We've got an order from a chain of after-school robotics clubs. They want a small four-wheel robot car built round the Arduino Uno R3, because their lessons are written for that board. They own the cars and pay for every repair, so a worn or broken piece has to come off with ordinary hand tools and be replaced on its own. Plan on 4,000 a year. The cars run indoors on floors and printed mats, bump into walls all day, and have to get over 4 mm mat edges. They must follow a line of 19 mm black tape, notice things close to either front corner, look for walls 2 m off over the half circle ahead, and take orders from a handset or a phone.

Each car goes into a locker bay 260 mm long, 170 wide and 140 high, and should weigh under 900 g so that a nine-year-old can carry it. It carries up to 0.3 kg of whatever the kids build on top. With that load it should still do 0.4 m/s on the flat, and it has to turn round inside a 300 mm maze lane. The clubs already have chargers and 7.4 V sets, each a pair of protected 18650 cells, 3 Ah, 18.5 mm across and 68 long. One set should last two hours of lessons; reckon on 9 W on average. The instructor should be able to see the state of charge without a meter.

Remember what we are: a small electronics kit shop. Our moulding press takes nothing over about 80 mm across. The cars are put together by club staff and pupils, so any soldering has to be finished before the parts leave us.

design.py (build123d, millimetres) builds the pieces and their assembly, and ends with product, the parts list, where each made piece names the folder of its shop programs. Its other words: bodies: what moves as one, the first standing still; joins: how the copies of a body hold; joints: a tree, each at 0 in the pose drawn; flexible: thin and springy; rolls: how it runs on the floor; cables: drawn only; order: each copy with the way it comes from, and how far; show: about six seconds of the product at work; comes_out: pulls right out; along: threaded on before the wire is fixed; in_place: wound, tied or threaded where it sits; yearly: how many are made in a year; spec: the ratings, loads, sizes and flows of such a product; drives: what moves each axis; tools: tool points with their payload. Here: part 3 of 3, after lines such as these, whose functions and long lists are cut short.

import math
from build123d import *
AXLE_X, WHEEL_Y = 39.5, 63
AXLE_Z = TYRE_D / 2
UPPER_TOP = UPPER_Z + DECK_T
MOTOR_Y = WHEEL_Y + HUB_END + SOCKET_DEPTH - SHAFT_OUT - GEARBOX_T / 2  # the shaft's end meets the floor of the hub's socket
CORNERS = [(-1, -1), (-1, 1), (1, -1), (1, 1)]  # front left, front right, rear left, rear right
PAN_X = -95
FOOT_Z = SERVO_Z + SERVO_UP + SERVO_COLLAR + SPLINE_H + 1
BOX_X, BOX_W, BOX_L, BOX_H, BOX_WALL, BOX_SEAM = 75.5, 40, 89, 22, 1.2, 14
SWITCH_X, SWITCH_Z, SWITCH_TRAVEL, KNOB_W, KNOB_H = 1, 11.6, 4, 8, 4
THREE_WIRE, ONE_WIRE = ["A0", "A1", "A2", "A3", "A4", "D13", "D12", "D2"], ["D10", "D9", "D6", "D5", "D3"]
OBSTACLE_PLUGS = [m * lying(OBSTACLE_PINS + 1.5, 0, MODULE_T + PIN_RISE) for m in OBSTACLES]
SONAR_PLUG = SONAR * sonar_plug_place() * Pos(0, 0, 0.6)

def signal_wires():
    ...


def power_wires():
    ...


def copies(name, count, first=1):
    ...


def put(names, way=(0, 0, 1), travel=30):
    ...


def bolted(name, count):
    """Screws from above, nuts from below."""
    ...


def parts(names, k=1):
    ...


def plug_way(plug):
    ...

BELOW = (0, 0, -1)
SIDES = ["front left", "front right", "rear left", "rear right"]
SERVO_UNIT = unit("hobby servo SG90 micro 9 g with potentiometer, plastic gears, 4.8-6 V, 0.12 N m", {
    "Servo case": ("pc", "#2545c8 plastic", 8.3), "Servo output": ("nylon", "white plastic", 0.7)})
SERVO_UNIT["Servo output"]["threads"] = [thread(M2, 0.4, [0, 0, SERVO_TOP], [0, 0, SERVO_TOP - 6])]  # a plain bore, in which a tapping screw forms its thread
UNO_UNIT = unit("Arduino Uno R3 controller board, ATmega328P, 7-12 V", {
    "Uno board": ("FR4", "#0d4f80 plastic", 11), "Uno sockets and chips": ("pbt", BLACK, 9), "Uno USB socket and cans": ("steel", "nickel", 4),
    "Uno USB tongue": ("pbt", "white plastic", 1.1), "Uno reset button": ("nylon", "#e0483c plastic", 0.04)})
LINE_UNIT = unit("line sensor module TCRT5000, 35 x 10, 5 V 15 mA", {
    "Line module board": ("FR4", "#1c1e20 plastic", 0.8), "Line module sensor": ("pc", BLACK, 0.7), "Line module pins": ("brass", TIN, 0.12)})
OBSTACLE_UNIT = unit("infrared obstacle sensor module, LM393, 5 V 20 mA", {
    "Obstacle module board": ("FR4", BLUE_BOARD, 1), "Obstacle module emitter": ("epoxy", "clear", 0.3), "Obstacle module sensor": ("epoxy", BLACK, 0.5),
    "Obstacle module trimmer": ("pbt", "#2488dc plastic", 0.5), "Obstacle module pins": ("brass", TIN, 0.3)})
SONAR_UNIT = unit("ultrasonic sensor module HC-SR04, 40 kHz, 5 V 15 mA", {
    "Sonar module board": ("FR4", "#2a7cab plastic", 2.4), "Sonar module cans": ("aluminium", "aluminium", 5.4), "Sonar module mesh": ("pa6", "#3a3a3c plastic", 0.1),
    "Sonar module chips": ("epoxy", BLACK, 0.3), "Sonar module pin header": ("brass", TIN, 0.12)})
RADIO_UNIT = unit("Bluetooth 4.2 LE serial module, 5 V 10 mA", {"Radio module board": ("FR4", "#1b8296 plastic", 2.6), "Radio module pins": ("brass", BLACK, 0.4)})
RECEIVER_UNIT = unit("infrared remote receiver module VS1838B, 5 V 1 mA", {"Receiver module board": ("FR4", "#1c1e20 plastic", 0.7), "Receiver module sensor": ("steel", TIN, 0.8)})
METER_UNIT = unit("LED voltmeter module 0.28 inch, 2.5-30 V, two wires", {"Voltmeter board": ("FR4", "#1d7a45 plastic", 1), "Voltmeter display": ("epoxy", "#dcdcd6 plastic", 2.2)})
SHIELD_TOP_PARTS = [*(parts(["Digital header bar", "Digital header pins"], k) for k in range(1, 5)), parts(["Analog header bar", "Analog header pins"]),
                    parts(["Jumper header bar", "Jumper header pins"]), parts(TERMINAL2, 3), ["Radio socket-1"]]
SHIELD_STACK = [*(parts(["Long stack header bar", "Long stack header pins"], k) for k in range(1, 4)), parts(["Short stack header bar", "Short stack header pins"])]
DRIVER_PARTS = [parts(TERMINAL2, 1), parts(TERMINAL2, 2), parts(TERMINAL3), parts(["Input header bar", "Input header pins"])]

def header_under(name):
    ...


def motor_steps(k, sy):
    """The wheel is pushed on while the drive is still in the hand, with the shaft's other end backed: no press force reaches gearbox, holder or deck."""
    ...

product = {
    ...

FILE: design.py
    "joins": [
        *[[f"Rim-{k}", f"Output shaft-{k}", "press"] for k in range(1, 5)],  # the flats drive, the ribs hold
        *[[f"Motor tie-{k}", f"Motor can-{k}", "tie"] for k in range(1, 5)], ["Lead tie-1", "Upper deck-1", "tie"],  # drawn tight by its ratchet, not knotted
        ["Uno USB socket and cans-1", "Uno board-1", "solder"], ["Voltmeter display-1", "Voltmeter board-1", "solder"], ["Battery contacts-1", "Battery case-1", "press"],
        ["Sonar module pin header-1", "Sonar module board-1", "solder"], ["Radio module pins-1", "Radio module board-1", "solder"],
        ["Servo horn-1", "Servo output-1", "press"],  # a 21-tooth spline, pushed on by hand and held by its screw; the horn's bore is drawn round
        ["Sonar module cans-1", "Sonar bracket-1", "press"],  # a push fit in the sprung eyes
        *[join for pin in copies("Heat sink pin", 2) for join in ([pin, "Heat sink-1", "press"], [pin, "Driver board-1", "solder"])],
        *[[names[-1], "Driver board-1", "solder"] for names in [*DRIVER_PARTS, ["Bridge chip-1"]]],
        *[[names[-1], "Shield board-1", "solder"] for names in SHIELD_TOP_PARTS + SHIELD_STACK],
        *[[names[-1], "Uno sockets and chips-1", "press"] for names in SHIELD_STACK],
        *[[f"Shield plug-{k}", header_under(n), "press"] for k, n in enumerate(THREE_WIRE, 1)],
        *[[f"Signal plug-{k}", header_under(n), "press"] for k, n in enumerate(ONE_WIRE, 1)],
        *[[f"Line plug-{k}", f"Line module pins-{k}", "press"] for k in (1, 2, 3)],
        *[[f"Obstacle plug-{k}", f"Obstacle module pins-{k}", "press"] for k in (1, 2)],
        ["Receiver plug-1", "Receiver module sensor-1", "press"], ["Driver plug-1", "Input header pins-1", "press"], ["Sonar plug-1", "Sonar module pin header-1", "press"],
        ["Supply jumper-1", "Jumper header pins-1", "press"], ["Radio module pins-1", "Radio socket-1", "press"], ["Power plug-1", "Uno sockets and chips-1", "press"],
    ],
    "joints": [
        *[{"name": side, "type": "hinge", "on": "chassis", "moves": f"{side} wheel", "at": [sx * AXLE_X, sy * MOTOR_Y, AXLE_Z], "axis": [0, -1, 0]} for side, (sx, sy) in zip(SIDES, CORNERS)],
        {"name": "pan", "type": "hinge", "on": "chassis", "moves": "head", "at": [PAN_X, 0, FOOT_Z], "axis": [0, 0, 1], "range": [-90, 90]},
        # 0 is lid shut and power on. The bought box's own catch keeps the lid shut and its switch has a detent; neither is drawn
        {"name": "lid", "type": "slide", "on": "chassis", "moves": "lid", "at": [BOX_X, 0, UPPER_TOP + BOX_SEAM], "axis": [0, -1, 0], "range": [0, BOX_L], "comes_out": True},
        {"name": "power", "type": "slide", "on": "chassis", "moves": "switch", "at": [BOX_X + SWITCH_X, -BOX_L / 2, UPPER_TOP + SWITCH_Z], "axis": [1, 0, 0], "range": [0, SWITCH_TRAVEL]},
    ],
    "drives": [  # peak is the stall torque, speed is without load; the lasting torques are estimates
        *[{"joint": side, "by": parts(["Gearbox", "Output shaft"], k), "rated": 0.02, "peak": 0.08, "speed": 1200} for k, side in enumerate(SIDES, 1)],
        {"joint": "pan", "by": ["Servo case-1", "Servo output-1"], "rated": 0.04, "peak": 0.12, "speed": 600},
    ],
    "rolls": {"along": [-1, 0, 0], "wheels": [[side, f"Tyre-{k}"] for k, side in enumerate(SIDES, 1)]},
    "cables": signal_wires() + power_wires(),  # rails, loads and inputs: under "wiring" above
    # The wires have no steps: they are soldered to the motors before the ties go on, and screwed into the driver before the upper deck does
    "order": [
        {"put": ["Lower deck-1"]},
        put(copies("Bumper", 2)), put(copies("Bumper screw", 4), BELOW), put(copies("Bumper nut", 4)),
        *[step for k, (_, sy) in enumerate(CORNERS, 1) for step in motor_steps(k, sy)],
        {"group": "driver", "steps": [
            {"put": ["Driver board-1"]},
            {"group": "bridge", "steps": [{"put": ["Heat sink-1"]}, put(copies("Heat sink pin", 2), BELOW),
                                          put("Bridge chip-1", (-1, 0, 0)), put("Heat sink screw-1", (-1, 0, 0))]},  # with a film of heat sink paste under the tab
            put("@bridge"), *[put(names) for names in DRIVER_PARTS]]},
        put(copies("Driver spacer", 4)), put("@driver"), *bolted("Driver", 4), put("Driver plug-1"),
        put(copies("Line post", 3), BELOW),
        *[step for k in (1, 2, 3) for step in ({"group": f"line screw {k}", "steps": [{"put": [f"Line screw-{k}"]}, put(f"Line packing nut-{k}", BELOW)]}, put(f"@line screw {k}"))],
        *[put(parts(LINE_UNIT, k), BELOW) for k in (1, 2, 3)], put(copies("Line nut", 3), BELOW), put(copies("Line plug", 3), (1, 0, 0), 8),
        put(copies("Standoff", 6)), put(copies("Deck screw", 6), BELOW),
        {"group": "upper deck", "steps": [
            {"put": ["Upper deck-1"]},
            put(copies("Uno spacer", 4)), put(parts(UNO_UNIT)), *bolted("Uno", 4),
            put(copies("Voltmeter spacer", 2)), put(parts(METER_UNIT)), *bolted("Voltmeter", 2),
            put(["Battery case-1", "Battery switch-1", "Battery contacts-1"]), *bolted("Case", 2),
            put("Servo plate-1"), *bolted("Plate", 2), put(parts(SERVO_UNIT)), *bolted("Servo", 2),
            put(copies("Obstacle spacer", 2)), *[put(parts(OBSTACLE_UNIT, k)) for k in (1, 2)], *bolted("Obstacle", 2),
            *[put(f"Obstacle plug-{k}", plug_way(p), 8) for k, p in enumerate(OBSTACLE_PLUGS, 1)], put("Power plug-1", (0, -1, 0), 15),
            {"put": ["Lead tie-1"], "in_place": "tied"}]},
        put("@upper deck"), put(copies("Deck screw", 6, 7)),
        {"group": "bracket", "steps": [{"put": ["Servo horn-1"]}, put("Sonar bracket-1"), *bolted("Horn", 2)]}, put("@bracket"), put("Spline screw-1"),
        {"group": "sonar", "steps": [{"put": parts(SONAR_UNIT)}, put("Sonar plug-1", plug_way(SONAR_PLUG), 7)]}, put("@sonar", (1, 0, 0), 15),  # pinched home, with the eyes backed
        {"group": "shield", "steps": [
            {"put": ["Shield board-1"]}, *[put(names) for names in SHIELD_TOP_PARTS], *[put(names, BELOW) for names in SHIELD_STACK], put("Supply jumper-1"),
            put(parts(RECEIVER_UNIT)), *bolted("Receiver", 1)]},
        put("@shield"), put("Receiver plug-1", (-1, 0, 0), 8),
        *[put(name) for name in copies("Shield plug", len(THREE_WIRE)) + copies("Signal plug", len(ONE_WIRE))], put(parts(RADIO_UNIT)),
        put("Cell-1"), put("Cell-2"), put("Battery lid-1", (0, -1, 0), BOX_L),
    ],
    "show": [
        {"move": {"roll": 220}, "seconds": 1.5},
        {"move": {"pan": 80}, "seconds": 0.7}, {"move": {"pan": -80}, "seconds": 1.2}, {"move": {"pan": 0}, "seconds": 0.7},
        {"move": {"roll": 0}, "seconds": 1.5},
    ],
    "tools": [{"on": "Upper deck-1", "at": [0, 0, UPPER_TOP], "payload_kg": 0.3}],
    "spec": {"grams": 800, "volts": 7.4, "watts": 9, "run_hours": 2, "size": [243, 152, None]},
}
